Hand-over note: visit to a laser and vacuum-process job shop

The customer wants an air-cooled chiller that pumps water at a set temperature through one process tool. There is no cooling water on site, and units move between tools, so each must roll and lock. We expect 2,000 a year across this and similar accounts.

**Duty**
- 9.5 kW of cooling with 20 °C water in 32 °C air; 2 kW of heating.
- Set point 10 to 35 °C, held within 0.2 K; must keep running in 40 °C air.
- 40 L/min at 4 bar, continuously, of tap water, deionised water or 15% glycol.
- At least 15 L in reserve, filled by a standing operator, with the level visible from the front.

**Place**
- At most 420 mm wide, 1,100 deep and 1,250 high, fittings included. Half a metre is free on either side.
- At most 150 kg without water.
- Supply: three-phase 200 V, 20 A.
- Tool hoses end in R1 taper nipples, the drain line in R1/4. All connect at the back.
- Guarding to ISO 13857.
- Room air reaches 25 °C at 60% humidity. No dew or leak may reach the electrics or the floor.

**Upkeep**
- Operators wash the air filters without tools.
- A fitter must be able to take the pump out on site without opening the refrigerant circuit.

**Money and making**
- Works cost aim: 3,500 euros.
- We are a sheet-metal and refrigeration shop. On the line our fitters can torch-braze copper and nothing else; other hot joints belong on a bench. There is no money for press tools the size of cabinet panels.

**Design reasoning**

**What the numbers ask for**

Removing 9.5 kW, and some 0.8 kW that the pump adds to the water, takes roughly 3 kW of compressor power, so about 13.3 kW must leave with the air. I plan on 0.77 m³/s through the condenser, an estimate still to be tested. The air then warms by 13.3 / (0.77 × 1.16) = 15 K, from 32 to 47 °C. The highest refrigerant pressure, at which the safety switch trips, is 4.15 MPa. The castors carry 130 kg of machine and 18 kg of water. On an uneven floor one of them may bear about half of that, 74 kg. With all four turned to one side, their footing shifts by 19 mm. The centre of mass lies another 7 mm off the middle, so the load can reach 74 × (1 + 26 / 138.5) = 88 kg. That is 10% too much for castors rated 80 kg, so these are rated 100.

**A narrow box that breathes sideways**

Width decides the air path. A fan that blows upward or to the rear must fit across the machine. Even at the 420 mm limit that leaves about 400 mm of diameter, 76% of the swept area of the 460 mm fan I want. So the air crosses the cabinet from right to left, using the free space on both sides. The air room is 617 mm long, which takes the large fan at 1,400 rpm.

The outlet panel is also the guard. Its 588 slots of 7.5 × 43.5 mm give 0.192 m². The nearest blade edge lies about 81 mm behind the outer skin. For slots 9 mm wide ISO 13857 asks for 80, and sheet tolerances or a push on the panel could use up the 1 mm left over; at 7.5 mm it asks for only 20.

**Two storeys, with water and current apart**

Below a deck at 735 mm stand the machine room at the rear and the air room in front. Above it a steel wall separates the electrics on the right from the tank on the left. The wall's foot is sealed, and a tube drains the tank's side into a drip tray.

The pump and its motor are 481 mm long. Laid across, they exceed the width limit. Laid lengthways, they would stretch the 294 mm machine room by 187 mm, where the depth limit leaves about 89. So the pump stands upright, under a tank that floods its suction. A tall pump on a thin base would rock in transport, so a stay ties it to the bulkhead.

**Condenser: soft aluminium at 41.5 bar**

Two slabs, one behind the other, each have a finned face of 0.53 × 0.558 = 0.30 m². A small wing behind the front grilles adds 0.05 m² in fresh air. All use flat aluminium tubes with 16 small ports, furnace-brazed in one piece.

Brazing leaves the 3003 alloy soft, with a yield of about 40 MPa. The webs between ports carry 4.15 × 1.1 / 0.35 = 13 MPa. The headers, 32 mm outside and 26 inside, carry 4.15 × 26 / 6 = 18 MPa, or 21 where slots leave 13.9 of every 16 mm.

Fitters may braze only copper on the line. Bought aluminium-to-copper transition tubes are therefore welded to the condenser on the bench, and the line sees copper ends.

**Heating without a heater**

A 2 kW electric heater draws 5.8 A. Trimming the temperature against a compressor at full load, it would bring the machine's 15 A to 20.8, over the supply. Instead a second stepper valve lets hot compressor gas into the evaporator, and the same valve trims the temperature. The evaporator is a copper-brazed stack of 29 pressed 316 plates, 306 × 106 mm, 0.94 m² gross.

**Four small impellers**

A 92 mm impeller at 3,500 rpm has a tip speed of 16.9 m/s. At 0.45 u²/g it gives about 13 m, and four give 52 m. One impeller for the same head would need 184 mm. Disc friction grows with the fifth power of diameter, so it would lose eight times as much there as four small discs.

Impellers, guides and casings are investment cast in 304, which suits the three liquids and shapes curved vanes directly; running faces are turned afterwards. The motor is a stock IEC 80 with a keyed shaft, chosen for the cost aim over a special long-shaft motor. Main pipes are 22 × 1 stainless, where 40 L/min runs at 2.1 m/s.

**Tank and dew**

The tank is rotationally moulded HDPE, 3.5 mm thick. A welded steel box would need a separate sight tube; here a moulded nose reaches the front window. Inside, 0.105 m² × 171.5 mm gives 18 L at the upper mark.

Five millimetres of foam keeps the tank's skin near 18 °C on 10 °C water; the dew point is 16.7. Evaporator and accumulator run colder and get 10 mm. The level nose must stay bare to be read, and its skin stays near 11 °C. Its 0.02 m² gather an estimated 60 g/m² of dew an hour, about 1 g in all. A stainless dew plate under the nose slopes back at 17° and sheds the drops behind the front frame, onto the deck's drained side. The polypropylene drip tray has collars round the feet that pass through it, so no screw pierces its floor.

**Making the cabinet**

At 2,000 a year without large press tools, frame and skin are punched or laser-cut and folded: 2 mm base, 1.5 mm deck, 1 to 1.2 mm powder-coated panels. Thin sheet gets extruded, tapped collars instead of loose nuts. Moulding money goes where sheet cannot follow the shape: the bowed ABS front, the filter frame, and the fan with its bell mouth. The propeller, in glass-filled polypropylene, is moulded over a hexagonal aluminium hub so that key and nut bear on metal.

Compressor, motors, inverters, valves, shaft seal, castors and switchgear are bought.

**Order of assembly**

1. Press studs into the base, fit castors, lay in the drip tray, mount pedestal and compressor.
2. Lower in the evaporator with its pipework; slide in the finished pump from the left and close its union.
3. Set the condenser in on its bulkhead, braze and leak-test the copper joints, then fit shroud, fan, front frame and posts.
4. Fit the deck, the electrical wall with its units, the dew plate and the tank; then lay the wiring.
5. Plug the drain socket; charge and run with test guards over fan and live parts; drain; fit panels, front, top cover and filters.

**Check against the brief**

- Depth and height: met, at about 1,011 of 1,100 mm with the castors turned outward and 1,111 of 1,250 over the filler cap.
- Width: met, at 415 of 420 mm. The cabinet is about 381 mm over screw heads and handles; castors turned outward span up to 401 at the rear and 415 at the front, over the brake pedals. Set 15 mm further out, under the cabinet's edges, they would span 445.
- Dry mass: met at 130 of 150 kg by estimate; weigh the first unit.
- Cooling, heating, set-point range and 0.2 K: to be tested.
- 40 °C air: to be tested. Above that the compressor must slow to hold its pressure down.
- 40 L/min at 4 bar: to be tested; 52 m leaves about 11 m for losses inside.
- Reserve: met, 18 L where 15 are asked, with a front window and a filler at about 1.1 m.
- Supply: met by estimate, about 15 A; the two phases that also feed the fan and the power supply bear at most 14 + 3 = 17 of the 20 A.
- Liquids: to be tested. Stainless steel and the plastics suit all three, but deionised water may attack the evaporator's copper filler, the copper sealing washers and the brass drain fittings; seal life is unproven too. If the copper or brass suffers, nickel filler, EPDM-faced washers and stainless fittings must replace them.
- Connections: met, at the back. The main ports have parallel Rp1 threads, which take R1 nipples; the drain valve is Rc1/4.
- Guarding: met. At the fan outlet the distance is 81 mm where the standard asks for 20, which leaves 61 for sheet tolerances and a push on the panel. At the inlet the condenser's fins, 1.5 mm apart, bar the way even with the filters off. The air flow through these narrow slots must still be measured.
- Rolling and locking: met, with four swivel castors, the front two braked; one can bear about 88 kg of its 100. The footing is narrow, though. With a full tank the centre of mass lies an estimated 0.54 m up and 7 mm off the middle, and with all castors turned to one side the footing ends 138.5 − 19 = 119.5 mm from the middle. That leaves 112 mm, so the machine tips at about 12°, or under a sideways push of some 150 N at its top edge. It must be pushed lengthways, and held to the floor at the tool. Its anchor brackets end 74 mm up, so two steel angles, not in the model yet, must come with each machine, to be bolted to them and to the floor. Between tools nothing but care keeps it upright: that hazard stays open until outriggers for the move are designed.
- Dew and leaks: to be tested, the dew plate included. Each machine must come with two things still to be added to the model: a 10 mm hose for the tray's spout, to be led to a floor drain or a flat pan, and foam tape for the main ports, which would drip behind the tray if left bare. The fitter winds it on, 6 mm thick, once the tool's hoses are on. With 0.125 m²K/W for the air and 0.171 for the foam, the skin then stays at 25 − 15 × 0.125 / 0.296 = 18.7 °C on 10 °C water, above the dew point.
- Filters: met; side filter and grilles are held by magnets.
- Pump removal: met. Top cover, grilles and six screws free the left panel; the pump then unbolts, turns and slides out.
- Cost: not costed; a priced parts list must be set against the 3,500 euros before release. Folded sheet, the stock pump motor, bought drives and the moulded tank serve it.

The pump keeps three weak spots. Each pump needs a shim gauged to set its impeller gap. The floating rings between stages let an estimated 2.5 L/min run back, so the pump test must show 40 L/min at the port. The shaft seal is a wearing part, at an estimated 8,000 hours, or 11 months of continuous running; the customer must be asked whether a stop that often will do, or a longer-lived seal chosen.

design.py (build123d, millimetres) builds the pieces and their assembly, and ends with product, the parts list, where each made piece names the folder of its shop programs. Its other words: bodies: what moves as one, the first standing still; joins: how the copies of a body hold; joints: a tree, each at 0 in the pose drawn; rolls: how it runs on the floor; order: each copy with the way it comes from, and how far; show: about six seconds of the product at work; along: threaded on before the wire is fixed; yearly: how many are made in a year; spec: the ratings, loads, sizes and flows of such a product; drives: what moves each axis; tools: tool points with their payload; harnesses: wires and cables with their ends, holds and runs, cut to length. Part 1 of 7:

FILE: design.py
"""Air-cooled circulating-fluid thermo chiller, 9.5 kW, with inverter compressor, pump and fan.

The service face is at y = 0, the operator's front at y = DEPTH; air goes in at -x (right side) and out at +x (left side).
Cabinet sheets, the front mouldings and the pipes are dimensioned from the cabinet's datum, all else from its own axis or seat.
"""
from math import atan2, cos, degrees, radians, sin, tan

from build123d import *
from build123d.topology import SkipClean


# ---- Cabinet
WIDTH, DEPTH, HEIGHT = 377, 970, 1080
SKIN, SHEET, STAY, PLATE = 1, 1.2, 1.5, 2  # sheet gauges
COLLAR = 1.2  # height of an extruded, tapped collar
CLEARANCE = {3: 3.4, 4: 4.5, 5: 5.5, 6: 6.6, 8: 9}
CLINCH = {4: (5.4, 7.9, 2), 5: (6.4, 8.7, 2), 6: (8.7, 11, 4)}  # self-clinching nuts: hole, body, height
SPRING_WASHER = {5: (9.2, 5.1, 1.2), 6: (11.8, 6.1, 1.6)}  # DIN 127, pressed flat: outside, bore, thickness
TOP_X = WIDTH / 2
SKIN_X = TOP_X - SKIN
FRAME_X = SKIN_X - SKIN
INNER_X = 182  # what stands between the rims of the base
BASE_Z, BASE_RIM, BASE_END = 92, 114, 950
FLOOR = BASE_Z + PLATE
DECK_Z, DECK_RIM = 735, 757
DECK_TOP = DECK_Z + STAY
UPRIGHT = (BASE_RIM + 4, DECK_Z - 5)  # side flanges of the uprights
REAR_Y = SKIN + SHEET  # inner face of the rear panel
BULKHEAD_Y, FRONT_Y = 297, 914  # the two ends of the air room
FRONT_FACE = FRONT_Y + SHEET
SKIN_END = FRONT_FACE + SKIN
SKIN_FOOT, SEAM_Z, LIP_X, LIP_TOP = 99, 740, 168, 1057.5
TOP_END, TOP_SKIRT, RAIL_Z, RAIL_Y = 814, 1065, 1070, 800
REAR_X, POST_END, FOOT_SCREW_Z = 182.5, 100, 106
REAR_SCREW_Y, REAR_SCREW_Z, HEAD_SCREW_Y = 15, (160, 320, 710), 13
POST_X = REAR_X - SHEET
BUTTON_Y, BUTTON_D, BUTTON_NECK, BUTTON_GROOVE, BUTTON_HEAD, COVER_SLIDE = (110, 410, 710), 14, 6, 2, 2, 15
BUTTON_BODY, BUMPER = HEIGHT - RAIL_Z - 2 * SKIN, (16, 13.4, 10)
ANCHOR_X, ANCHOR_HOLE_X, ANCHOR_DROP = 92, 72, 17
PANEL_PIN, PANEL_PIN_X, PANEL_PIN_Z, PIN_SLOT, LIP_PLAY, PANEL_SWING = (5, 8), 172.5, (135, 690), (6, 8), 0.5, 1.4

# ---- Side panels
SLOT, SLOT_PITCH, SLOT_GROUP, SLOT_ROW = (9, 43.5), 12.3, 76, 47.3
SLOT_FIELD = (613, 445.5)
GUARD_SLOT, GUARD_PITCH = (7.5, 43.5), 10.8  # the fan's outlet
LOUVRE, LOUVRE_PITCH, LOUVRE_Y, LOUVRE_Z = (80, 11.5, 4), 15, (526, 624), 763.5
HANDLE, HANDLE_HOLE = (103, 28), (99.4, 22.4)
BARB_SPAN, BARB_W, BARB_GAP, BARB_CATCH = 36, 8, 1.4, 0.7
HANDLE_Y, HANDLE_Z = {"rear": 197, "left": 684, "right": 745}, {"left": 781.5, "right": 775}
SIDE_SCREW_Y, SIDE_SCREW_Z, SIDE_RAIL_Z, SIDE_RAIL_L, SILL_RAIL_L = (50, 355, 622), (217, 432, 647), 423.5, 560, 512
WINDOW_Y, WINDOW_Z = (326, 855), (133, 725)
WINDOW_MID = (sum(WINDOW_Y) / 2, sum(WINDOW_Z) / 2)
FILTER = (WINDOW_Y[1] - WINDOW_Y[0] - 2, WINDOW_Z[1] - WINDOW_Z[0] - 2)
FILTER_SEAT, FILTER_RIM, FILTER_T = 11.5, 14, 8
GRID, GRID_T, GRID_HOLE, GRID_PITCH, GRID_GROUP = (FILTER[0] - 2 * FILTER_RIM + 2, FILTER[1] - 12), 1.5, 22, 25, 77

# ---- Service face
COVER_X, COVER_Z = (-166.5, 8), (741.5, TOP_SKIRT - 0.5)
CABLE_ENTRIES, CABLE_HOLE, GROMMET_BACK, MEMBRANE_T = [(-30.5, 1017), (-115, 787)], 50, 2.5, 1
BREAKER_X, BREAKER_Z, RECESS, RECESS_Y = -43, 873, (76, 90), 30
BREAKER, ESCUTCHEON, LEVER_PIVOT, LEVER_OFF, LEVER_THROW = (75, 130, 60), (68, 50), (15, 57), 37, 46
BREAKER_PLATE_Y = RECESS_Y + BREAKER[2]
OPTION_HOLES = {"fill": (26, 16.5, 3), "overflow": (44, 27, 4), "facility": (34, 22, 4)}  # hole, screws from its centre, screw
FILL_HOLE, OVERFLOW_HOLE, FACILITY_HOLES = (159, 1009), (159, 889), [(20.5, 597), (20.5, 353.5)]
PORT_X, RETURN_Z, OUTLET_Z, PORT_HEX, PORT_FACE, PORT_PLATE_Y, PORT_PLATE_T = 139.5, 655, 377, 41, -17, 12, 3
RC1, RC3_4, RC1_4, G1_8 = 33.249, 26.441, 13.157, 9.728  # ISO 7-1 and ISO 228 pipe threads
TAP_CORE = {RC1: 30.3, RC3_4: 24.25, RC1_4: 11.5, G1_8: 8.8}  # the sealing threads have ISO 7-1's full depth
DRAIN_X, DRAIN_Z, DRAIN_HOLE_Z, DRAIN_HOLE, DRAIN_Y, DRAIN_LENGTH = 98.5, 172, 187, 78, -3, 44
DRAIN_PLATE_Y = DRAIN_Y + DRAIN_LENGTH / 2 + 2

# ---- Front mouldings
WALL, DRAFT, CORNER = 2.5, 1, 0.8
RIB_T, RIB_H, RIB_DRAFT, GUSSET = 1.6, 8, 0.5, 32
COVER_RIB_X, GRILLE_RIB_X, BEZEL_RIB_X = (-155, -90, -25, 40, 155), (-120, -40, 40, 120), (-166, -18, 18, 166)
FASCIA_Y, FASCIA_EDGE, FASCIA_R = SKIN_END + 0.3, 965.5, 10
GRILLE_H, GRILLE_Z = 323.5, (191, 515.5)
OPENING_X, OPENING_Z, OPENING_Y, SLATS, RIB_X = 142, (38, 303), 945, 12, 47.5
FRONT_COVER_Z, LUG_X, LUG, LUG_NOTCH = (840, 1005.5), 155, 9, (20, 4)
LUG_HOLE = 5  # takes up the scatter of the moulding's shrinkage
GAUGE_Z, GAUGE_W, GAUGE_MARKS = (877, 996), 58, (910, 975)
SKIRT_Y, SKIRT_Z = 963, (98, 190)
BEZEL_Z, CREASE_Y, SLOPE_ANGLE = 1006, 860, 28
SHOULDER = [(831, TOP_SKIRT), (FASCIA_Y, 1016)]  # the slanting seam between bezel and side panels
SLOPE = Plane((0, CREASE_Y, HEIGHT), (-1, 0, 0), (0, sin(radians(SLOPE_ANGLE)), cos(radians(SLOPE_ANGLE)))).location
COVER_TAB_X, COVER_TAB_Y, COVER_TAB = 183.8, (927, 950), (2.2, 10)  # the tabs that stand on the front cover, inside the bezel's sides: thick, high
BEZEL_STAY_X, BEZEL_STAY_W, BEZEL_STAY_L, BEZEL_STAY_Z, BEZEL_SCREW_Z = 175, 14, 38, (1028, 1044), 1038.5
STAY_BOSS_D, STAY_BOSS_AT = 7, (11, 32)
NECK_X, NECK_D = 85, 80
NOTCH, NOTCH_SINK = 74, 0.6  # the hollow round the grilles' finger notch
LIP_GAP, LIP_GAP_Z = 5, (847, 998)  # the cut-out in the back edge of the front cover's right side
GRILLE_WINDOW = 0, sum(OPENING_Z) / 2, (2 * OPENING_X, OPENING_Z[1] - OPENING_Z[0]), [(OPENING_Y, (-0.3, -0.3)), (FASCIA_EDGE - 5, (0, 0)), (DEPTH + 1, (7, 4))]
GAUGE_WINDOW = NECK_X, sum(GAUGE_Z) / 2, (GAUGE_W - 18, GAUGE_Z[1] - GAUGE_Z[0] - 8), [(DEPTH - 12, (0, 0)), (DEPTH + 1, (10.5, 4.5))]
NECK_BORE, NECK_PITCH, NECK_SEAT, NECK_THREAD, NECK_TOP = 68, 4, -8, 9, 21.9
CAP_D, CAP_H, CAP_CROWN, CAP_RIBS, CAP_OFF = 100, 26, (70, 6), 28, 1260
CAP_BEAD, CAP_BEAD_Z, CAP_WELL_Z = (116, 109), -1.5, -4.5  # the bead round the cap, outside and inside, and the floor within it
NECK_HOLE, NECK_SEAL = 90, (102, NECK_D - 0.8, 1)  # the moulded tank may stand 2.5 off its place each way
CAP_AT = SLOPE * Pos(-NECK_X, -44, 6)
PANEL_AT, PANEL, PANEL_SINK, BOARD_SINK = SLOPE * Pos(94.5, -61.5), (117, 83), 2, 8.5
READOUTS = {"large": ((26.5, 22), (54, 19)), "small": ((32.5, 0), (40, 15))}
KEYS, KEY = [(-39 + 21 * k, -26.5) for k in range(5)], (16, 13)
KEY_MAT, KEY_WEB, KEY_SWITCH_H, KEY_GAP, OVERLAY_T = (106, 20), (1, 1.6), 5, 0.2, 0.2
LAMPS = [(-47, 27), (-47, 15.5), (-47, 4), (-46, -11), (-37, -11), (-28, -11)]
BOARD_T, BOARD_R, DISPLAY_BOARD, DISPLAY_HOLES, DISPLAY_PLUG = 1.6, 2, (132, 80), (123, 64), (-22, 34)

# ---- Casters
CASTER_X, CASTER_Y, CASTER_PLATE, CASTER_PLATE_T = 138.5, (36, 916), 64, 3  # turned outward, the pedals span 415
CASTER_HOLES = 46  # 50 would lie in the bends of the base
WHEEL_R, WHEEL_W, WHEEL_GAP, TRAIL, PEDAL_PIVOT = 37.5, 18.5, 22, 19, (35, 69)

# ---- Air room
AIR_Y, AIR_Z = (BULKHEAD_Y + FRONT_Y) / 2, WINDOW_MID[1]
SLAB_X, SLAB_DEPTH, TUBE_T, TUBE_L, TUBES = (-152, -118), 25, 2, 560, 34
TUBE_PORTS, TUBE_PORT, TUBE_PORT_PITCH = 16, (1.1, 1.2), 1.45
FIN_T, FIN_PITCH, FIN_H, FIN_WALLS = 0.1, 1.5, 14, 354
TUBE_PITCH = FIN_H + TUBE_T
CORE_H = TUBES * TUBE_PITCH + FIN_H
HEADER_D, HEADER_BORE, HEADER_SPAN, HEADER_H, HEADER_CUP = 32, 26, 567, CORE_H + 16, (15, 6)
STUB_RISE, STUB_D, STUB_SPIGOT, STUB_REACH, STUB_HOLE, CROSSOVER = 16 * TUBE_PITCH, 18, 16, 13, 22, (12, 10)
STUB_Y = AIR_Y - HEADER_SPAN / 2 - HEADER_D / 2 - STUB_REACH  # bottom of the stubs' sockets
WING_X, WING_Y, WING_TUBES, WING_TUBE_L, WING_FIN_WALLS, WING_PLATE_L, WING_BUSH_L = -39, AIR_Y + HEADER_SPAN / 2, 6, 505, 318, 492, 8
WING_W = WING_TUBES * TUBE_PITCH + FIN_H + 2 * PLATE
WING_WINDOW, WING_WINDOW_Z, WING_SEAL = 94, [(210, 505), (525, 648)], (22, 122, 12)
WING_FLANGE, WING_EAR, WING_SCREW_SPAN = (12, 481), 22, (86, 459)
AIR_SEAL, DECK_SEAL, BAFFLE_X, END_FLANGE = (12, 2 * STUB_RISE - 30, 12), (10, 575, 10), -93, 20
FAN_X = 52  # the blades lie 81 behind the outlet's 7.5 mm slots, where ISO 13857 asks for 20
SHROUD_X, SHROUD_SEAM, FAN_D, FAN_GAP, HUB_D, HUB_L = FAN_X - 30, 44, 460, 6, 130, 22
BLADES, BLADE_ROOT, HUB_WEB, HUB_RIM, BELL_T, BELL_SLOT = 4, 2.5, 3.5, 60, 3, 7
FAN_SHAFT, HUB_HEX, HUB_END, HUB_BOSS, HUB_RIBS, HUB_VENT, HUB_VENT_R = 12, 22, (20, 3), 30, 8, 6, 42
FAN_KEY, KEY_SEAT, KEYWAY = (4, 16), 2.5, 1.8  # DIN 6885: width and length, depth in the shaft, depth in the hub
BLADE = [(62, 0, 30, 22, 7), (105, 2, 30, 29, 5.4), (150, 5, 30, 35, 4.2), (190, 9, 30, 39, 3.3), (FAN_D / 2 + 1, 14, 30, 42, 2.6)]  # radius, sweep, half angle, half rise, thickness
FAN_STAY_X, FAN_STAY_Y, FAN_STAY_DEPTH, FAN_EAR_Z, PLENUM_X, ROOM_VENT_Z, VENT_PITCH = -22, 79, 20, 35, -36, 480, 16

# ---- Compressor, evaporator and refrigerant pipes
COMPRESSOR_X, COMPRESSOR_Y, SHELL_D, SHELL_H, MOUNT_H = -80, 205, 132, 340, 22
COMPRESSOR_Z = FLOOR + MOUNT_H
FOOT_R, FOOT_ANGLES, FLOOR_VENT = 85, (45, 165, 285), (-86, 197)
SUCTION_X, SUCTION_Z, DISCHARGE_Z, ACCUMULATOR_D = -127, 432, 478, 74
EVAPORATOR, PORT_SPAN, PORT_BORE = (306, 106, 24), (250, 50), 22
LEAF_T, LEAF_PITCH, LEAF_SKIRT, LEAVES, COVER_T = 0.4, 2.4, 5, 29, 3
CHEVRONS, CHEVRON_PITCH, CHEVRON_APEX, CHEVRON_FOOT, CHEVRON_CREST = 19, 10, 15, (3.9, 51.5), (1.1, 49)  # foot and crest: half width, reach from the middle
WATER_BOSS, GAS_BOSS, DIMPLE = (37, 30), (20, 13), (8, 3)  # diameters at foot and tip
DIMPLES = [  # they tie the plates together round the ports, so that no flat wider than 8.5 bears the refrigerant's pressure
    (-147, 21), (-146, 5), (-146, 30), (-145, -13), (-138, -44), (-138, 43), (-137, 8), (-130, 47), (-128, 3),
    (-120, 46), (-118, 4), (-113, -4), (-108, -41), (-108, 39), (-106, 16), (-105, 30), (-101, -26),
    (100, 33), (101, 24), (104, -33), (104, -18), (109, -11), (110, 7), (112, 45), (113, -46), (121, -4), (122, -46),
    (130, -3), (131, -47), (138, -8), (138, 1), (143, -38), (144, 38), (145, 13), (146, -21), (146, -4), (147, -30)]
EVAPORATOR_X, NEAR_Y = -60, 46
FAR_Y, HEAD_Z = NEAR_Y + PORT_SPAN[1], OUTLET_Z + PORT_SPAN[0]
EVAPORATOR_AT = Plane((EVAPORATOR_X, (NEAR_Y + FAR_Y) / 2, (OUTLET_Z + HEAD_Z) / 2), (0, 0, 1), (1, 0, 0)).location
GAS_FACE, WATER_FACE = EVAPORATOR_X - COVER_T, EVAPORATOR_X + LEAVES * LEAF_PITCH + COVER_T
NOZZLE_L, NOZZLE_STOP = 16, 5
LAGGING, COLD_LAGGING, STAND_SPACER_D = 6, 10, 14  # the skins stay over 17 C, and dry in air of 25 C and 60%: on water of 5 C, and on refrigerant of 0 C
STAND_X, STAND_Y, HANGER_Y, STAND_FLANGE, STAND_TAB = WATER_FACE + COLD_LAGGING, (22, 78), (82, 126), 16, 28
LIQUID, HOT_GAS, SUCTION, WATER = (9.52, 0.8, 20), (12.7, 0.8, 26), (15.88, 1, 32), (22, 1, 44)  # outside, wall, bend radius
BRAZE_GAP, SOCKET, TAP_D, TAP_HOLE, TAP_STOP, BOSS_HOLE = 0.1, 8, 6.35, 4, 2, 10
BRANCH_SADDLE = (22, 1.2)  # long, thick
VALVE_X, VALVE_Z, VALVE_STUB, NEEDLE_LIFT = (SLAB_X[0], -102), 500, 22, 1.5
DRIER_Y, DRIER_Z, DRIER_D, STRAINER_Z, STRAINER_D = 260, (290, 410), 32, (560, 630), 19
SWING_Y, SWING_Z = 210, 535  # the suction pipe's loop, which lets the compressor rock on its mounts
CLIP_T, CLIP_REACH, CLIP_SPACER, GAS_CLIP_Y, GAS_CLIP_SPACER, GAS_CLIP_T, CUSHION_D = 0.9, 24, 18, 215, 40, 0.4, 18.4
HOT_Z, LIQUID_Z, TEE_X, LOOP = AIR_Z + STUB_RISE, AIR_Z - STUB_RISE, -64, (-8, 150)
GAS_JOINT_Y, GAS_SOCKET_Y, LIQUID_JOINT_Z, JOINT_SLEEVE = STUB_Y - 45, STUB_Y - 92, 215, 30  # the transitions from the condenser's aluminium to copper
SUCTION_SENSOR_Z, DISCHARGE_SENSOR_Z = SUCTION_Z + 35, 515

# ---- Pump and water circuit
PUMP_X, PUMP_Y, PUMP_Z, PEDESTAL_T = DRAIN_X, 190, 156, 3
PUMP_FLANGE, FLANGE_T, STAGE_D, STAGE_H, STAGES = 150, 10, 120, 24, 4
REGISTER_D, CHAMBER_D, HEAD_BORE, HEAD_D, RING_RECESS = 106, 103, 100, 109, (111.4, 1.55)
SPIGOT, STAGE_FLOOR, TIP_GAP, VANE_H, VANE_ROOT, DISC_T, LEDGE, HUB_DROP = 4, 2.5, 0.5, 4.5, 0.6, 2, 10, 6
BACK_VANE_H, BACK_VANE_R, GUIDE_PLAY, PEG_SEAT_D, PEG_SEAT_R, PEG_SEAT_DEPTH = 1.8, (13, 45), 0.2, 6, 49.95, 2.5
CASING_H, HEAD_H, HEAD_ROOF, STOOL_H, MOTOR_D, MOTOR_H = 52, 44, 5, 64, 140, 225
HEAD_FOOT = CASING_H + STAGES * STAGE_H
STOOL_FOOT = HEAD_FOOT + HEAD_H
MOTOR_FOOT = STOOL_FOOT + STOOL_H
IMPELLER_D, EYE_D, SLEEVE_D, SHAFT_D, SHAFT_FLATS, HUB_PLAY = 92, 42, 20, 14, 12, 0.06
BUSH, BUSH_Z, NUT_THREAD, COUPLING_D, MOTOR_SHAFT = (14, 8, 14), 14, (29.5, CASING_H - HUB_DROP - 1.5), 32, (19, 40)
BUSH_PRESS, BUSH_PLAY = 0.06, 0.7  # the shaft runs on the motor's bearings; the bush only catches its end, and clears the 0.3 by which the casing's spigots may stray
MOTOR_KEY, MOTOR_KEY_SEAT, MOTOR_KEYWAY, RUN_OUT_D, SET_SCREW_L = (6, 32), 3.5, 2.8, 7, 6  # IEC 60072 shaft end 19 x 40 with its DIN 6885 key
GAP_SHIM = 1  # chosen from 0.3 to 1.7 for each pump
SHAFT_SHOULDER = HEAD_FOOT - HUB_DROP + GAP_SHIM
STAGE_RING, STAGE_RING_PLAY, RING_LAND = (26, 19, 6), 0.2, (28, 1)  # the ring: outside, bore, long
STOOL_WAIST, STOOL_BORE, STOOL_PILOT, STOOL_WINDOW, STOOL_LANDS = 82, (68, 71), 50, (30, 34), (112, 87)
STOOL_DRAIN, STOOL_DRAIN_R = (10, 6), (31, 64)  # wide and high; it breaks through the floor inside the first radius, and ends at the second
B14_FACE, B14_SPIGOT, B14_RECESS, B14_T = 120, 80, 3.5, 8  # IEC 60072 face flange FT100
SEAL_D, SEAT_D, SEAT_H, CUP_T, SEAL_L, SEAL_GRIP, SEAL_Z = 16, 28, 7, 1.5, 22, 0.06, STOOL_FOOT - 14
TIE_R, TIE_ANGLES, PUMP_FOOT_ANGLES, B14_R, B14_ANGLES = 67, (30, 120, 210, 300), (0, 150, 180, 330), 50, (75, 165, 255, 345)
INLET_ANGLE, INLET_RISE, INLET_BOSS, BOSS_R, ELBOW_R, OUTLET_RISE = 60, 29, 38, 70, 95, 27
RISER_X, RISER_Y = PUMP_X + ELBOW_R * cos(radians(INLET_ANGLE)), PUMP_Y + ELBOW_R * sin(radians(INLET_ANGLE))
PUMP_STAY_R, PUMP_STAY_OVERHANG, PUMP_STAY_EAR, PUMP_STAY_BOLT = 82, 10, 22, (20, 15)  # overhang: degrees past its two tie rods; bolt: left of the pump's axis, over the stool's flange
HOSE, DRAIN_HOSE, HOSE_GAP, HOSE_BARE, HOSE_HOLE, TAIL_STOP, DELIVERY_Z = (33, 25), (15, 9), 110, 21, 42, 3, 412
UNION_THREAD, UNION_GASKET, UNION_COLLAR, UNION_NECK, UNION_NUT = (5, 16), (30, 20, 2), (17.6, 20.6), (26, 28), (37, 7.6, 23.6)  # G1 with a flat seal (ISO 228), from the pump's boss
BOSS_TOP, BOSS_THREAD, DRAIN_THREAD, PORT_THREAD, PORT_SPIGOT, TAIL_SOCKET = 30, 9.5, 11.5, 21, 16, 10
SUCTION_HOSE_Z, DRAIN_HOSE_Y = (PUMP_Z + INLET_RISE + 20, 790), (DRAIN_PLATE_Y + 16, PUMP_Y - BOSS_R - 6)
RISER_LAGGING_Z = (SUCTION_HOSE_Z[0] + 18, DECK_Z - 5)
TRAY_X, TRAY_Y, TRAY_KNEE, TRAY_NOTCH_X, TRAY_NOTCH_Y = (-177, INNER_X), (7, BULKHEAD_Y - 2.5), (5, 147), POST_X - 22, (POST_END - 31, POST_END + 3)
TRAY_H, TRAY_T, TRAY_SPOUT, WEEP_D, WEEP_SPAN = 14, 2, (10, 7, 14), 12, 116  # spout: outside, bore, long
FOOT_SPACER, SPACER_WELL, MOUNT_WELL = (12, 5.3, 15), 13.5, 32
FOOT_Z = FLOOR + FOOT_SPACER[2]  # pedestal, evaporator stand and drain bracket stand on spacers, over the drip tray
SPILL_XY, SPILL_TUBE, SEALANT = (80, 283), (10, 8, 632), 3.5
TANK_X, TANK_Y, TANK_Z, TANK_R, TANK_BLEND, TANK_WALL = (25, 177), (155, 900), (800, 1005), 12, 3, 3.5
JACKET_T, NOSE_W, NOSE_Z, SPIGOT_FLANGE, TANK_GROMMET, NECK_NOTCH_Y = 5, 32, (GAUGE_Z[0] + 8, GAUGE_Z[1] - 7), 36, 40, 819
JACKET_X, JACKET_Z = ((low - JACKET_T, high + JACKET_T) for low, high in (TANK_X, TANK_Z))
SADDLE_Y, DIP_Y, DIP_TOP, LEVEL_XY, TANK_HOLE, FLOAT_Z = (380, 790), 560, 1058, (70, 300), 30, 880
SPIGOT_HOLE, BREATHER_D, TANK_FLUTES, FLUTE_PITCH, PIPE_STAY_Z, STRAP_GRIP, NECK_RUNOUT = 30, 2, 4, 130, 985, 1.5, 5
SPIGOT_BORE, STANDPIPE_H, STANDPIPE_LID, INTAKE_D, INTAKE_Z = 19, 36, 5, 12, (10, 24)
DEW_PLATE_W, DEW_PLATE_Y, DEW_PLATE_Z, DEW_SCREW_Z = 60, (908, 957), (846, 867, 880.5), 856

# ---- Electrical room
WALL_X, WALL_END = 12, FRONT_Y - 3.5
DIN_Y, DIN_Z, END_STOP = (200, 515), 965, 5
RAIL_CLAW = [(17.6, 7.5), (17.6, 6.4), (16.9, 6.4), (17.6, 4)]
RAIL_UNITS = {"Contactor": (240, 45, 80, 86), "Fuse holder": (287, 36, 82, 66), "Power supply": (345, 55, 90, 100), "Rail terminals": (416, 66, 56, 64)}  # y, wide, high, deep
UNITS = {"Noise filter": (155, 885, 85, 170), "Pump inverter": (590, 870, 108, 170), "Compressor inverter": (730, 888, 140, 230)}  # y, z, wide, high
CONTROL_BOARD, CONTROL_YZ, STANDOFF_H = (180, 130), (420, 815), 10
CONTROL_HOLES = [(u, v) for u in (-85, 6.5, 85) for v in (-60, 60)]
PLUGS = {  # the control board's JST headers: family, place and turn of pin 1, nets
    "supply": ("VH", (68, 57), "24V GND"),
    "contactor": ("VH", (46, 57), "SAFE - COIL"),
    "inverters": ("PH", (-82, 10, 90), "INV_A INV_B GND INV_A INV_B GND"),
    "display": ("XH", (-82, -40, 90), "+5V GND SCK MOSI MISO LOAD READ"),
    "fan": ("XH", (-70, -56), "SPEED TACHO GND"),
    "water": ("XH", (-47, -56), "OUT_A OUT_B GND +5V P_WATER GND"),
    "gas": ("XH", (-25, -56), "+5V P_HIGH GND +5V P_LOW GND T_LOW GND T_HIGH GND"),
    "valves": ("XH", (16, -56), "+12V A1 A2 A3 A4 +12V B1 B2 B3 B4"),
    "pressure switch": ("XH", (48, -56), "+24V SAFE"),
    "tank": ("XH", (66, -56), "RET_A RET_B GND LEVEL GND"),
    "serial": ("PH", (82, -38, 90), "TXD RXD GND HOST_A HOST_B"),
    "signals": ("XH", (82, -14, 90), "IN2 IN2_C IN1 IN1_C ALARM ALARM_C READY READY_C RUN RUN_C GND +24V"),
}
REACTOR_XY, REACTOR_HOLES, DECK_HOLE, SINK_FAN = (-75, 858), (72, 80), 32, 40
STRIPS = {"Mains terminals": (56, 38, 30), "Signal terminals": (72, 24, 20), "Serial socket": (34, 18, 22)}  # long, wide, high
DECK_ENTRIES = MOTOR_ENTRY, SENSOR_ENTRY, FAN_ENTRY = (-85, 268), (-35, 215), (-55, 484)
PLATE_ENTRIES, WALL_ENTRY = [(-140, 975), (BREAKER_X, 765)], (290, 778)
MAINS_CABLE, CABLE_REST, CABLE_REST_Y, CABLE_CLAMP_SPAN = 18, (60, 26), 25, 34
TIE_SEATS, TIE_SCREW, MOTOR_LANE, FAN_GLAND = {"Tie mount": 6, "Tie post": 24}, 11, -92, 135


# ======== Features that many pieces share; each acts on the part being built

CUT, KEEP = Mode.SUBTRACT, Mode.INTERSECT
X, Y, Z = Vector(1, 0, 0), Vector(0, 1, 0), Vector(0, 0, 1)
ACROSS = {"x": (Plane.YZ, 1), "y": (Plane.XZ, -1), "z": (Plane.XY, 1)}
LEAN = tan(radians(DRAFT))


def at(point, out=Z, along=None):
    """A place whose z axis points along out."""
    return Plane(point, along or (Y if abs(Vector(out).X) > 0.9 else X), out).location


def polar(radius, angle, z=0):
    return Vector(radius * cos(radians(angle)), radius * sin(radians(angle)), z)


def around(middle, size):
    return middle - size / 2, middle + size / 2


def corners(wide, high):
    return [(u, v) for u in around(0, wide) for v in around(0, high)]


def row(count, pitch):
    return [(k - (count - 1) / 2) * pitch for k in range(count)]


def block(x, y, z, mode=Mode.ADD):
    """A box between two values on each axis."""
    with Locations((min(x), min(y), min(z))):
        Box(*(abs(b - a) for a, b in (x, y, z)), align=Align.MIN, mode=mode)


def outline(points):
    """A face through points (u, v); a third value rounds that corner."""
    with BuildSketch() as sketch:
        with BuildLine():
            Polyline(*[p[:2] for p in points], close=True)
        make_face()
        for u, v, radius in (p for p in points if len(p) == 3):
            fillet(sketch.vertices().sort_by_distance((u, v, 0))[0], radius)
    return sketch.sketch


def prism(axis, section, span, mode=Mode.ADD):
    """A section, in the other two coordinates, extruded along an axis between two values."""
    plane, sign = ACROSS[axis]
    face = outline(section) if isinstance(section, list) else section
    extrude(plane.offset(sign * min(span)) * face, abs(span[1] - span[0]), plane.z_dir * sign, mode=mode)


def folded(axis, points, t, span):
    """Bent sheet: points follow one face, the metal lies to their left; the inside radius is t, or a point's third value."""
    line = [Vector(*p[:2]) for p in points]
    left = [Z.cross(b - a).normalized() for a, b in zip(line, line[1:])]
    near, far = [], []
    for point, p, a, b in zip(points, line, left[:1] + left, left + left[-1:]):
        q, inside = p + (a + b) * (t / (1 + a.dot(b))), point[2] if len(point) == 3 else t
        turn = a.cross(b).Z
        radii = [(inside + t,), (inside,)][:: 1 if turn > 0 else -1] if abs(turn) > 1e-6 else [(), ()]
        near.append((p.X, p.Y, *radii[0]))
        far.append((q.X, q.Y, *radii[1]))
    prism(axis, near + far[::-1], span)


def rounds(places, d, span, mode=Mode.ADD):
    """A cylinder at each place, between two values along its axis."""
    with Locations(*places), Locations((0, 0, sum(span) / 2)):
        Cylinder(d / 2, abs(span[1] - span[0]), mode=mode)


def pads(places, size, radius, span, mode=Mode.ADD, taper=0):
    """A rounded rectangle at each place, from the first value along its axis to the second, narrowing by taper."""
    with BuildSketch(Plane.XY.offset(span[0])) as sketch:
        RectangleRounded(*size, radius) if radius else Rectangle(*size)
    pad = extrude(sketch.sketch, span[1] - span[0], taper=taper, mode=Mode.PRIVATE)
    with Locations(*places):
        add(pad, mode=mode)


def turned(profile, places=(Location(),), mode=Mode.ADD):
    """A profile (radius, height) revolved about the axis of each place."""
    body = revolve(Plane.XZ * outline(profile), Axis.Z, mode=Mode.PRIVATE)
    with Locations(*places):
        add(body, mode=mode)


def blended(host, additions, radius):
    """The host with bosses or ribs that grow out of it with a fillet."""
    joined_up = host + additions
    add(joined_up.solid().fillet(radius, new_edges(host, additions, combined=joined_up)))


def hexagon(flats, span, place=Location()):
    with BuildSketch(Plane(place).offset(span[0])) as sketch:
        RegularPolygon(flats / 2, 6, major_radius=False)
    extrude(sketch.sketch, span[1] - span[0])


def drill(screws, size=4, depth=4):
    """Clearance holes under screw heads."""
    rounds(screws, CLEARANCE[size], (-depth, 0), CUT)


def tap(screws, under=None, t=SHEET, size=4):
    """Tapped holes; thin sheet that lies so far under the heads gets an extruded collar on its far side."""
    if under is not None:
        rounds(screws, size + t, (-under - t - COLLAR, -under - t))
    rounds(screws, size, (-8, 0), CUT)


def pipe_thread(place, size, deep, bore, through):
    """A tapped pipe port: countersink, thread, the tap drill's run-on and point, and the passage behind it."""
    r, core, end = size / 2, TAP_CORE[size] / 2, deep + 2.5
    point = end + (core - bore / 2) * tan(radians(20))
    turned([(0, 0), (r + 0.3, 0), (r, -0.3), (r, -deep), (core, -deep), (core, -end), (bore / 2, -point), (bore / 2, -through), (0, -through)], [place], CUT)


def pockets(unit, size=7):
    """The wire entries of a bought unit."""
    pads([way for row_of in WAYS[unit].values() for way in row_of], (size, size), 1, (0, 13), CUT)


def bent_tube(points, size):
    d, wall, radius = size
    with BuildLine() as path:
        FilletPolyline(*points, radius=radius) if len(points) > 2 else Line(*points)
    with BuildSketch(Plane(points[0], z_dir=Vector(points[1]) - Vector(points[0]))) as ring:
        Circle(d / 2)
        Circle(d / 2 - wall, mode=CUT)
    sweep(ring.sketch, path.wire())


# ======== Places. A fastener's place is the middle of its bearing face, z toward the head

ORIGIN = [Location()]
ON_WASHER = {d: Pos(0, 0, thick) for d, (_, _, thick) in SPRING_WASHER.items()}


def on_right(y, z, x=SKIN_X):
    return at((-x, y, z), -X, -Y)


def on_left(y, z, x=SKIN_X):
    return at((x, y, z), X)


def on_rear(x, z, y=SKIN):
    return at((x, y, z), -Y)


def on_front(x, z, y=FRONT_FACE):
    return at((x, y, z), Y, -X)


def on_wall(y, z, out=0):
    return on_right(y, z, out - WALL_X)


def blank_screws(kind, x, z):
    return [on_rear(x, z + side * OPTION_HOLES[kind][1]) for side in (-1, 1)]


LOUVRES = [on_right(y, LOUVRE_Z + k * LOUVRE_PITCH) for y in LOUVRE_Y for k in range(9)]
ROOM_VENTS = [(u, v) for u in row(7, VENT_PITCH) for v in row(2, 55)]
LEFT_HANDLES = [on_left(HANDLE_Y[end], HANDLE_Z["left"]) for end in ("rear", "left")]
RIGHT_HANDLES = [on_right(HANDLE_Y[end], HANDLE_Z["right"]) for end in ("rear", "right")]
REAR_HANDLE = [on_rear(-73.5, 967, 0)]
BUTTONS = [at((LIP_X - BUTTON_NECK / 2 - 0.5, y, HEIGHT - SKIN), -Z) for y in BUTTON_Y]
BUMPERS = [at((WALL_X - 9.5, y, RAIL_Z - SHEET), -Z) for y in BUTTON_Y]
CASTERS = [Location((x, y, 0), (0, 0, turn)) for y, turn in zip(CASTER_Y, (0, 180)) for x in (-CASTER_X, CASTER_X)]
CASTER_STUDS = [at((caster * Pos(u, v, FLOOR)).position, -Z) for caster in CASTERS for u, v in corners(CASTER_HOLES, CASTER_HOLES)]
ANCHORS = [Location((0, REAR_Y + 1, BASE_Z)), Location((0, BASE_END - 1, BASE_Z), (0, 0, 180))]
ANCHOR_HOLES = [at((x, 18, -PLATE), -Z) for x in (-40, 40)]
FILTER_AT = on_right(*WINDOW_MID, FRAME_X - FILTER_SEAT + SKIN)
FILTER_MAGNETS = [Pos(u, v) for u, v in corners(FILTER[0] - FILTER_RIM, 400)]
GRILLE_MAGNETS = [on_front(x, z) for x in (-157, 157) for z in (60, GRILLE_H - 60)]
SIDE_RAILS = [on_right(y, SIDE_RAIL_Z, FRAME_X) * Rot(0, 0, turn) for y, turn in zip(WINDOW_Y, (90, -90))]
SILL_RAIL = on_right(WINDOW_MID[0], WINDOW_Z[0], FRAME_X)
SIDE_RAIL_HOLES, SILL_RAIL_HOLES = ([Pos(u, -10, SKIN) for u in row(3, pitch)] for pitch in (273.5, 248))
RIVETS = [rail * hole for rail in SIDE_RAILS for hole in SIDE_RAIL_HOLES] + [SILL_RAIL * hole for hole in SILL_RAIL_HOLES]
PORTS = [on_rear(PORT_X, z, PORT_PLATE_Y) for z in (RETURN_Z, OUTLET_Z)]
DRAIN_AT = Pos(DRAIN_X, DRAIN_Y, DRAIN_Z)
BREAKER_AT = on_rear(BREAKER_X, BREAKER_Z, BREAKER_PLATE_Y)
LEVER_AT = BREAKER_AT * Pos(0, *LEVER_PIVOT) * Rot(LEVER_OFF, 0, 0)
SURROUND_AT = on_rear(BREAKER_X, BREAKER_Z, RECESS_Y)
PILLARS = [on_rear(x, BREAKER_Z, BREAKER_PLATE_Y) for x in around(BREAKER_X, RECESS[0] + 12)]
MAINS_BLOCK, SIGNAL_BLOCK, SERIAL_SOCKET = (on_rear(x, z, BREAKER_PLATE_Y) for x, z in ((-135, 840), (-125, 1035), (-35, 1035)))
DISPLAY_SCREWS = [PANEL_AT * at((u, v, -BOARD_SINK - BOARD_T), -Z) for u, v in corners(*DISPLAY_HOLES)]
BEZEL_STAYS, STAY_KNEE = [Pos(x, 0) for x in (-BEZEL_STAY_X, BEZEL_STAY_X)], at((0, FRONT_FACE, BEZEL_STAY_Z[0]), -Plane(SLOPE).z_dir, -X)
BEZEL_STAY_HOLES = [STAY_KNEE * Pos(0, v) for v in STAY_BOSS_AT]
BOSS_SCREWS = [stay * hole for stay in BEZEL_STAYS for hole in BEZEL_STAY_HOLES]

FAN_AT, FAN_MOTOR_AT, BELL_AT = (at((x, AIR_Y, AIR_Z), X) for x in (FAN_X, FAN_STAY_X, SHROUD_X + SHEET))
FAN_STAYS = [Pos(FAN_STAY_X, y) for y in around(AIR_Y, 2 * FAN_STAY_Y)]
STAY_FOOT, STAY_HEAD = ([Pos(x, 0, z) for x in (-26, -36)] for z in (FLOOR + STAY, DECK_TOP))
STAY_EARS = [at((3, 0, z), X) for z in around(AIR_Z, 2 * FAN_EAR_Z)]
STAY_NUTS = [at((-STAY, 0, ear.position.Z), -X) for ear in STAY_EARS]
FAN_KEY_AT = at((FAN_SHAFT / 2 - KEY_SEAT, 0, HUB_L / 2), X, Z)
HUB_VENTS = [Pos(polar(HUB_VENT_R, 360 * k / BLADES, HUB_L)) for k in range(BLADES)]
BELL_HOLES = [Rot(0, 0, 30 + 60 * k) * Pos(FAN_D / 2 + 34, 0, BELL_T) for k in range(6)]
CORE_AT = Pos(sum(SLAB_X) / 2, AIR_Y, AIR_Z)
SLAB_GAP = SLAB_X[1] - SLAB_X[0]
END_PLATES = [CORE_AT * Rot(turn, 0, 0) * Pos(0, 0, CORE_H / 2) for turn in (0, 180)]
END_PLATE_NUTS = [at((u, side * (AIR_Y - BULKHEAD_Y - PLATE), 13), -Y * side) for side in (-1, 1) for u in around(0, SLAB_GAP)]
CORE_NUTS = [plate * nut for plate in END_PLATES for nut in END_PLATE_NUTS]
CORE_SCREWS = [nut * at((0, 0, -PLATE - SHEET), -Z) for nut in CORE_NUTS]
REAR_HEADERS = [at((x, AIR_Y - HEADER_SPAN / 2, AIR_Z), up, Y) for x, up in zip(SLAB_X, (-Z, Z))]
FRONT_HEADERS = [at((x, WING_Y, AIR_Z), Z, -Y) for x in SLAB_X]
STUB_SEATS, CROSSOVER_SEATS = ([at((0, 0, STUB_RISE), way)] for way in (-X, Y))
CORNER_SEATS = [at((0, 0, -STUB_RISE), Y), *CROSSOVER_SEATS, at((0, 0, STUB_RISE), -Y)]
WING_AT = Pos(WING_X, WING_Y, AIR_Z)
WING_HEADERS = [WING_AT * at(-way * STUB_RISE, X, way) for way in (Z, -Z)]
WING_PLATES = [WING_AT * at(way * (WING_W / 2 - PLATE), way) for way in (-X, X)]
WING_PLATE_NUTS = [at((FRONT_Y - WING_Y - PLATE, v, (WING_SCREW_SPAN[0] - WING_W) / 2 + PLATE), -X) for v in around(0, WING_SCREW_SPAN[1])]
EAR_NUTS = [plate * nut for plate in WING_PLATES for nut in WING_PLATE_NUTS]

COMPRESSOR_AT = Pos(COMPRESSOR_X, COMPRESSOR_Y, COMPRESSOR_Z)
MOUNTS = [COMPRESSOR_AT * Pos(polar(FOOT_R, angle, -MOUNT_H)) for angle in FOOT_ANGLES]
STAND_STUDS, HANGER_STUDS = ([at((WATER_FACE, y, z), X) for z in heights] for y, heights in ((NEAR_Y + 12, (440, 560)), (sum(HANGER_Y) / 2, (560, HEAD_Z))))
EVAPORATOR_STUDS = STAND_STUDS + HANGER_STUDS
VALVES = [Pos(x, NEAR_Y, VALVE_Z) for x in VALVE_X]
# A tapping's place lies on the pipe's axis, which runs along its y
HOT_TAPS, DRIER_TAPS = [at((*LOOP, z), Y) for z in (611, 644)], [Location((SLAB_X[0], 215, VALVE_Z), (0, -20, 0))]
SUCTION_TAPS = [Location((SUCTION_X, (FAR_Y + SWING_Y) / 2, z), (0, -lean, 0)) for z, lean in ((HEAD_Z, 30), (SWING_Z, 45))]
HOT_SEATS, DRIER_SEATS, SUCTION_SEATS = ([place * Pos(0, 0, size[0] / 2 + TAP_STOP) for place in taps] for taps, size in ((HOT_TAPS, HOT_GAS), (DRIER_TAPS, LIQUID), (SUCTION_TAPS, SUCTION)))
SUCTION_SENSOR_AT, DISCHARGE_SENSOR_AT = Pos(SUCTION_X, FAR_Y, SUCTION_SENSOR_Z), Pos(COMPRESSOR_X, COMPRESSOR_Y, DISCHARGE_SENSOR_Z)
PUMP_AT = Pos(PUMP_X, PUMP_Y, PUMP_Z)
TRAY_AT, SPOUT_AT = Pos(0, 0, FLOOR), Pos(0, 45)  # the spout lies between the rear casters, where no fork passes
STAGE_PLACES = [PUMP_AT * Pos(0, 0, CASING_H + k * STAGE_H) for k in range(STAGES + 1)]
TIES = [Pos(polar(TIE_R, angle)) for angle in TIE_ANGLES]
PUMP_FEET = [Pos(polar(TIE_R, angle, FLANGE_T)) for angle in PUMP_FOOT_ANGLES]
PUMP_NUTS = [foot * at((0, 0, -FLANGE_T - PEDESTAL_T), -Z) for foot in PUMP_FEET]
PUMP_STAY_AT, PUMP_STAY_TIES = PUMP_AT * Pos(0, 0, STOOL_FOOT + FLANGE_T), TIES[:2]
TIE_NUT_SEATS = [PUMP_STAY_AT * tie * Pos(0, 0, PLATE if tie in PUMP_STAY_TIES else 0) for tie in TIES]
PUMP_STAY_NUT = on_rear(*PUMP_STAY_BOLT, BULKHEAD_Y - SHEET - PLATE - PUMP_Y)
STAY_BOLT_AT = PUMP_STAY_AT * PUMP_STAY_NUT * at((0, 0, -PLATE - SHEET), -Z)
B14_HOLES = [at(polar(B14_R, angle, -B14_T), -Z) for angle in B14_ANGLES]
INLET_AT = at(polar(BOSS_R, INLET_ANGLE, INLET_RISE), polar(1, INLET_ANGLE), Z)
PUMP_DRAIN = on_rear(0, DRAIN_Z - PUMP_Z, -BOSS_R)
PUMP_OUTLET, PUMP_VENT = on_rear(0, OUTLET_RISE, -BOSS_R), at((62, 0, HEAD_H - 11), X)
SET_SCREWS = [at((-MOTOR_SHAFT[0] / 2 - SET_SCREW_L, 0, MOTOR_FOOT - down), -X) for down in (20, 33)]
MOTOR_KEY_AT = at((MOTOR_SHAFT[0] / 2 - MOTOR_KEY_SEAT, 0, -MOTOR_SHAFT[1] / 2), X, Z)

KEYWAY_END = at((COUPLING_D / 2, 0, MOTOR_FOOT - (MOTOR_SHAFT[1] + MOTOR_KEY[1]) / 2), X)
UNION_AT = STAGE_PLACES[-1] * PUMP_OUTLET
HOSE_FEET = [(PUMP_X, NEAR_Y, DELIVERY_Z), (PORT_X, FAR_Y, DECK_Z)]
TAILS = [at((x, y, z + rise), way, -X) for x, y, z in HOSE_FEET for rise, way in ((0, Z), (HOSE_GAP, -Z))]
SENSOR_TAPS = [at((x, FAR_Y, OUTLET_Z), Z) for x in (44, 72)] + [at((PORT_X, FAR_Y, 940), -X)]
SENSOR_SEATS = [place * Pos(0, 0, BOSS_TOP) for place in SENSOR_TAPS]
HOSE_WAYS = [Pos(PORT_X, FAR_Y, DECK_TOP), Pos(RISER_X, RISER_Y, DECK_TOP)]
STUB_WAYS = [on_rear(x, z, BULKHEAD_Y - SHEET) for x, z in zip(SLAB_X, (LIQUID_Z, HOT_Z))]
DRIER_SPACER = at((SLAB_X[0] - CLIP_REACH, BULKHEAD_Y - SHEET, sum(DRIER_Z) / 2), -Y)
DRIER_CLIP = DRIER_SPACER * Pos(0, 0, CLIP_SPACER)
GAS_SPACER = at((SLAB_X[1] + CLIP_REACH, GAS_CLIP_Y, DECK_Z), -Z, -X)
GAS_CLIP = GAS_SPACER * Pos(0, 0, GAS_CLIP_SPACER)
DIP_CLIP = at((PORT_X - CLIP_REACH, FAR_Y - WATER[0] / 2 - LAGGING - 2 * CLIP_T, PIPE_STAY_Z), Y)
TANK_OPENINGS = [Pos(x, y, TANK_Z[1]) for x, y in ((PORT_X, DIP_Y), LEVEL_XY)]
TANK_OUTLET, BREATHER = at((RISER_X, RISER_Y, TANK_Z[0]), -Z), at((0, NECK_D / 2, 1), Y)
INTAKES = [at((0, 0, -z), polar(1, 90 * k + turn), Z) for z, turn in zip(INTAKE_Z, (0, 45)) for k in range(4)]
SADDLES = [Pos(0, y) for y in SADDLE_Y]
SADDLE_FEET = [Pos(x, y, DECK_TOP + STAY) for x, y in ((70, -18), (70, 18), (JACKET_X[1] - 14, 0))]
STRAP_ENDS = [at((WALL_X + STAY + SKIN, 0, JACKET_Z[1] + 16), X), at((JACKET_X[1] + SKIN, 0, JACKET_Z[0] - 17), X)]
REAR_PAD_AT, FRONT_PAD_AT = (side(sum(TANK_X) / 2, sum(TANK_Z) / 2, y) for side, y in zip((on_rear, on_front), TANK_Y))
PANEL_PINS = [on_front(PANEL_PIN_X, z, SKIN - LIP_PLAY) for z in PANEL_PIN_Z]
CABLE_REST_AT = Pos(CABLE_ENTRIES[1][0], CABLE_REST_Y, CABLE_ENTRIES[1][1] - MAINS_CABLE / 2)
CABLE_CLAMP_HOLES = [Pos(u, 0, STAY) for u in around(0, CABLE_CLAMP_SPAN)]
CABLE_REST_FEET = [Pos(u, 0, DECK_TOP + PLATE - CABLE_REST_AT.position.Z) for u in around(0, CABLE_REST[0] + 20)]
STANDOFFS = [on_wall(*CONTROL_YZ, -STAY) * Pos(u, v) for u, v in CONTROL_HOLES]
EARTH_STUDS = [on_rear(-160, 920, BREAKER_PLATE_Y + STAY), on_front(-100, 830, BREAKER_PLATE_Y)]
SEATS = {"Mains terminals": MAINS_BLOCK, "Signal terminals": SIGNAL_BLOCK, "Serial socket": SERIAL_SOCKET, "Breaker": BREAKER_AT, "Reactor": Pos(*REACTOR_XY, DECK_TOP),
         "Compressor": COMPRESSOR_AT, "Pump motor": PUMP_AT * Pos(0, 0, MOTOR_FOOT),
         **{unit: on_wall(y, DIN_Z) for unit, (y, *_) in RAIL_UNITS.items()}, **{unit: on_wall(y, z) for unit, (y, z, *_) in UNITS.items()}}


def ways(count, pitch, middle, out, along=-X):
    """A row of terminals, each on the floor of its pocket."""
    return [at(Vector(middle) + along * u, out, along) for u in row(count, pitch)]


def both_ends(count, pitch, v, w):
    return {"top": ways(count, pitch, (0, v, w), Y), "bottom": ways(count, pitch, (0, -v, w), -Y)}


# The terminals of each bought unit, from its seat
WAYS = {
    "Mains terminals": both_ends(4, 14, 9, 21), "Signal terminals": both_ends(12, 6, 5, 14), "Serial socket": {"bottom": ways(5, 6, (0, -3, 12), -Y)},
    "Breaker": both_ends(3, 25, 55, 34), "Noise filter": both_ends(4, 12, 71, 27),
    "Contactor": {**both_ends(3, 14, 32, 56), "tap": ways(3, 14, (0, 32, 36), Y), "coil": ways(2, 14, (0, -15, 76), -Y)},
    "Fuse holder": both_ends(2, 18, 33, 36), "Power supply": both_ends(3, 10, 37, 70),
    "Rail terminals": {**both_ends(8, 8, 20, 18), **{f"second {end}": row_of for end, row_of in both_ends(8, 8, 20, 34).items()}},
    "Pump inverter": {"top": ways(4, 12, (0, 63, 65), Y), "bottom": ways(4, 12, (0, -63, 104), -Y), "bus": ways(3, 10, (46, 45, 117), X, Y)},
    "Compressor inverter": {"top": ways(4, 12, (0, 93, 65), Y), "bottom": ways(4, 12, (0, -93, 104), -Y), "bus": ways(3, 10, (62, 85, 132), X, Y), "link": ways(2, 12, (-62, 0, 87), -X, Z)},
    "Reactor": {"top": ways(2, 12, (0, 0, 90), Z)},
    "Compressor": {"cover": ways(4, 8, (28, 26, SHELL_H + 14), Y)}, "Pump motor": {"box": ways(4, 10, (-MOTOR_D / 2 - 13, 28, 110), Y, Z)},
}
FAN_GLANDS = [at(polar(58, FAN_GLAND, w), polar(1, FAN_GLAND), Z) for w in (-27, -40)]

# Cable tie mounts, by the sheet that they are screwed to; the bundle runs along each one's x axis. That of the signal cable is for the installer
TIE_MOUNTS = {
    "wall": {"distribution": on_wall(345, 900), "feed 1": on_wall(520, 1048), "feed 2": on_wall(658, 1048), "board side": on_wall(265, 840), "earth 1": on_wall(235, 1028),
             "earth 2": on_wall(335, 1028), **{f"display {k}": on_wall(y, 758) for k, y in enumerate((605, 705, 805), 1)}, "display 4": at((WALL_X, 850, 860), -X, Z),
             "wet side": on_left(245, 770, WALL_X + STAY), "contactor feed": on_wall(190, 1040), "pump feed": on_wall(530, 1020), "coil": on_wall(298, 866),
             "fan feed": at((WALL_X, 484, 895), -X, Z)},
    "deck": {"filter feed": at((-36, 122, DECK_TOP), Z, X + 2 * Y), "filter earth": at((-70, 145, DECK_TOP), Z, X + Y), "tank foot": at((75, 170, DECK_TOP), Z, X - Y),
             **{f"motors {k}": at((MOTOR_LANE, y, DECK_TOP), Z, Y) for k, y in enumerate((660, 525, 425, 323), 1)},
             **{f"sensors {k}": at((x, y, DECK_TOP), Z, Y) for k, (x, y) in enumerate(((-45, 335), (-35, 275)), 1)},
             **{name: at((x, y, DECK_Z), -Z, along) for name, x, y, along in (
                 ("under", -35, 150, Y), ("gas side", -95, 120, X), ("valve side", -127, 62, Y), ("water side", -5, 136, X), ("water drop", 62, 108, -Y))}},
    "bulkhead": {name: at((x, BULKHEAD_Y - SHEET, z), -Y, -Z) for name, x, z in (("drop 1", -60, 680), ("drop 2", -60, 555), ("drop 3", 12, 585), ("thermistor", -30, 580))},
    "plate": {"riser": at((-140, BREAKER_PLATE_Y + STAY, 900), Y, Z),
              "breaker feed": at((-115, BREAKER_PLATE_Y, 930), -Y, Z), "signal cable": at((-12, BREAKER_PLATE_Y, 985), -Y, -Z)},
}
TIE_POSTS = {"contactor feed", "pump feed", "coil", "fan feed", "filter feed", "filter earth", "breaker feed", "thermistor"}  # these hold their bundle off the sheet
TIE_PLACES = {piece: {name: place for mounts in TIE_MOUNTS.values() for name, place in mounts.items() if (name in TIE_POSTS) == (piece == "Tie post")} for piece in TIE_SEATS}

# Every M4 pan head screw, by the seam that it closes; each has a patch of thread locker
SCREWS = {
    "post feet": [Pos(side * (POST_X - 12), y, FLOOR + STAY) for side in (1, -1) for y in (79, 93)],
    "stand foot": [Pos(STAND_X + STAND_TAB - 8, y, FOOT_Z + PLATE) for y in around(sum(STAND_Y) / 2, 24)],
    "bulkhead foot": [Pos(x, BULKHEAD_Y + 11, FLOOR + SHEET) for x in (-70, 10, 150)],
    "core rear": [screw for screw in CORE_SCREWS if screw.position.Y < AIR_Y],
    "core front": [screw for screw in CORE_SCREWS if screw.position.Y > AIR_Y],
    "wing": [nut * at((0, 0, -PLATE - SHEET), -Z) for nut in EAR_NUTS],
    "baffle": [Pos(BAFFLE_X + 13, AIR_Y + v, FLOOR + SHEET) for v in row(3, 240)],
    "stay feet": [stay * screw for stay in FAN_STAYS for screw in STAY_FOOT],
    "bell mouth": [BELL_AT * screw for screw in BELL_HOLES],
    "shroud foot": [Pos(SHROUD_SEAM, y, FLOOR + SHEET) for y in around(AIR_Y, 550)],
    "shroud rear": [on_front(SHROUD_SEAM, z, BULKHEAD_Y + SHEET) for z in (160, AIR_Z, 700)],
    "shroud front": [on_front(SHROUD_SEAM, z) for z in (210, AIR_Z, 700)],
    "front foot": [Pos(x, FRONT_Y + 11, FLOOR + SHEET) for x in row(3, ANCHOR_X + 7)],
    "skirt stay": [on_front(x, 143, FRONT_FACE + SHEET) for x in (-80, 80)],
    "port plate": [on_left(26, z, POST_X) for z in (OUTLET_Z + 45, RETURN_Z - 45)],
    "drain bracket": [Pos(DRAIN_X + u, DRAIN_PLATE_Y + v, FOOT_Z + PLATE) for u, v in ((-35, 16), (16, 53))],  # the second lies ahead of the caster plate
    "post heads": [Pos(side * (POST_X - 12), y, DECK_TOP) for side in (1, -1) for y in (30, 60)],
    "bulkhead head": [Pos(x, BULKHEAD_Y + 11, DECK_TOP) for x in (-70, 80, 160)],
    "hanger": [Pos(STAND_X + STAND_TAB - 8, y, DECK_TOP) for y in around(sum(HANGER_Y) / 2, 18)],
    "stay heads": [stay * screw for stay in FAN_STAYS for screw in STAY_HEAD],
    "shroud head": [Pos(SHROUD_SEAM, y, DECK_TOP) for y in (335, AIR_Y, 876)],
    "deck front": [on_front(x, DECK_RIM - 9) for x in (-120, 120)],
    "wall foot": [Pos(WALL_X + 18, y, DECK_TOP + STAY) for y in (30, 270, 590, 880)],
    "saddles": [saddle * screw for saddle in SADDLES for screw in SADDLE_FEET],
    "dew plate": [on_front(x, DEW_SCREW_Z) for x in around(NECK_X, 40)],
    "straps": [saddle * screw for screw in STRAP_ENDS for saddle in SADDLES],
    "pipe stay": [on_left(DIP_CLIP.position.Y - 12, z, WALL_X + 2 * STAY) for z in around(PIPE_STAY_Z, 16)],
    "dip clip": [DIP_CLIP * Pos(0, 0, 2 * CLIP_T)],
    "drier clip": [DRIER_CLIP * Pos(0, 0, 2 * CLIP_T)],
    "gas clip": [GAS_CLIP * Pos(0, 0, 2 * GAS_CLIP_T)],
    "cable rest": [CABLE_REST_AT * screw for screw in CABLE_REST_FEET],
    "cable clamp": [CABLE_REST_AT * screw for screw in CABLE_CLAMP_HOLES],
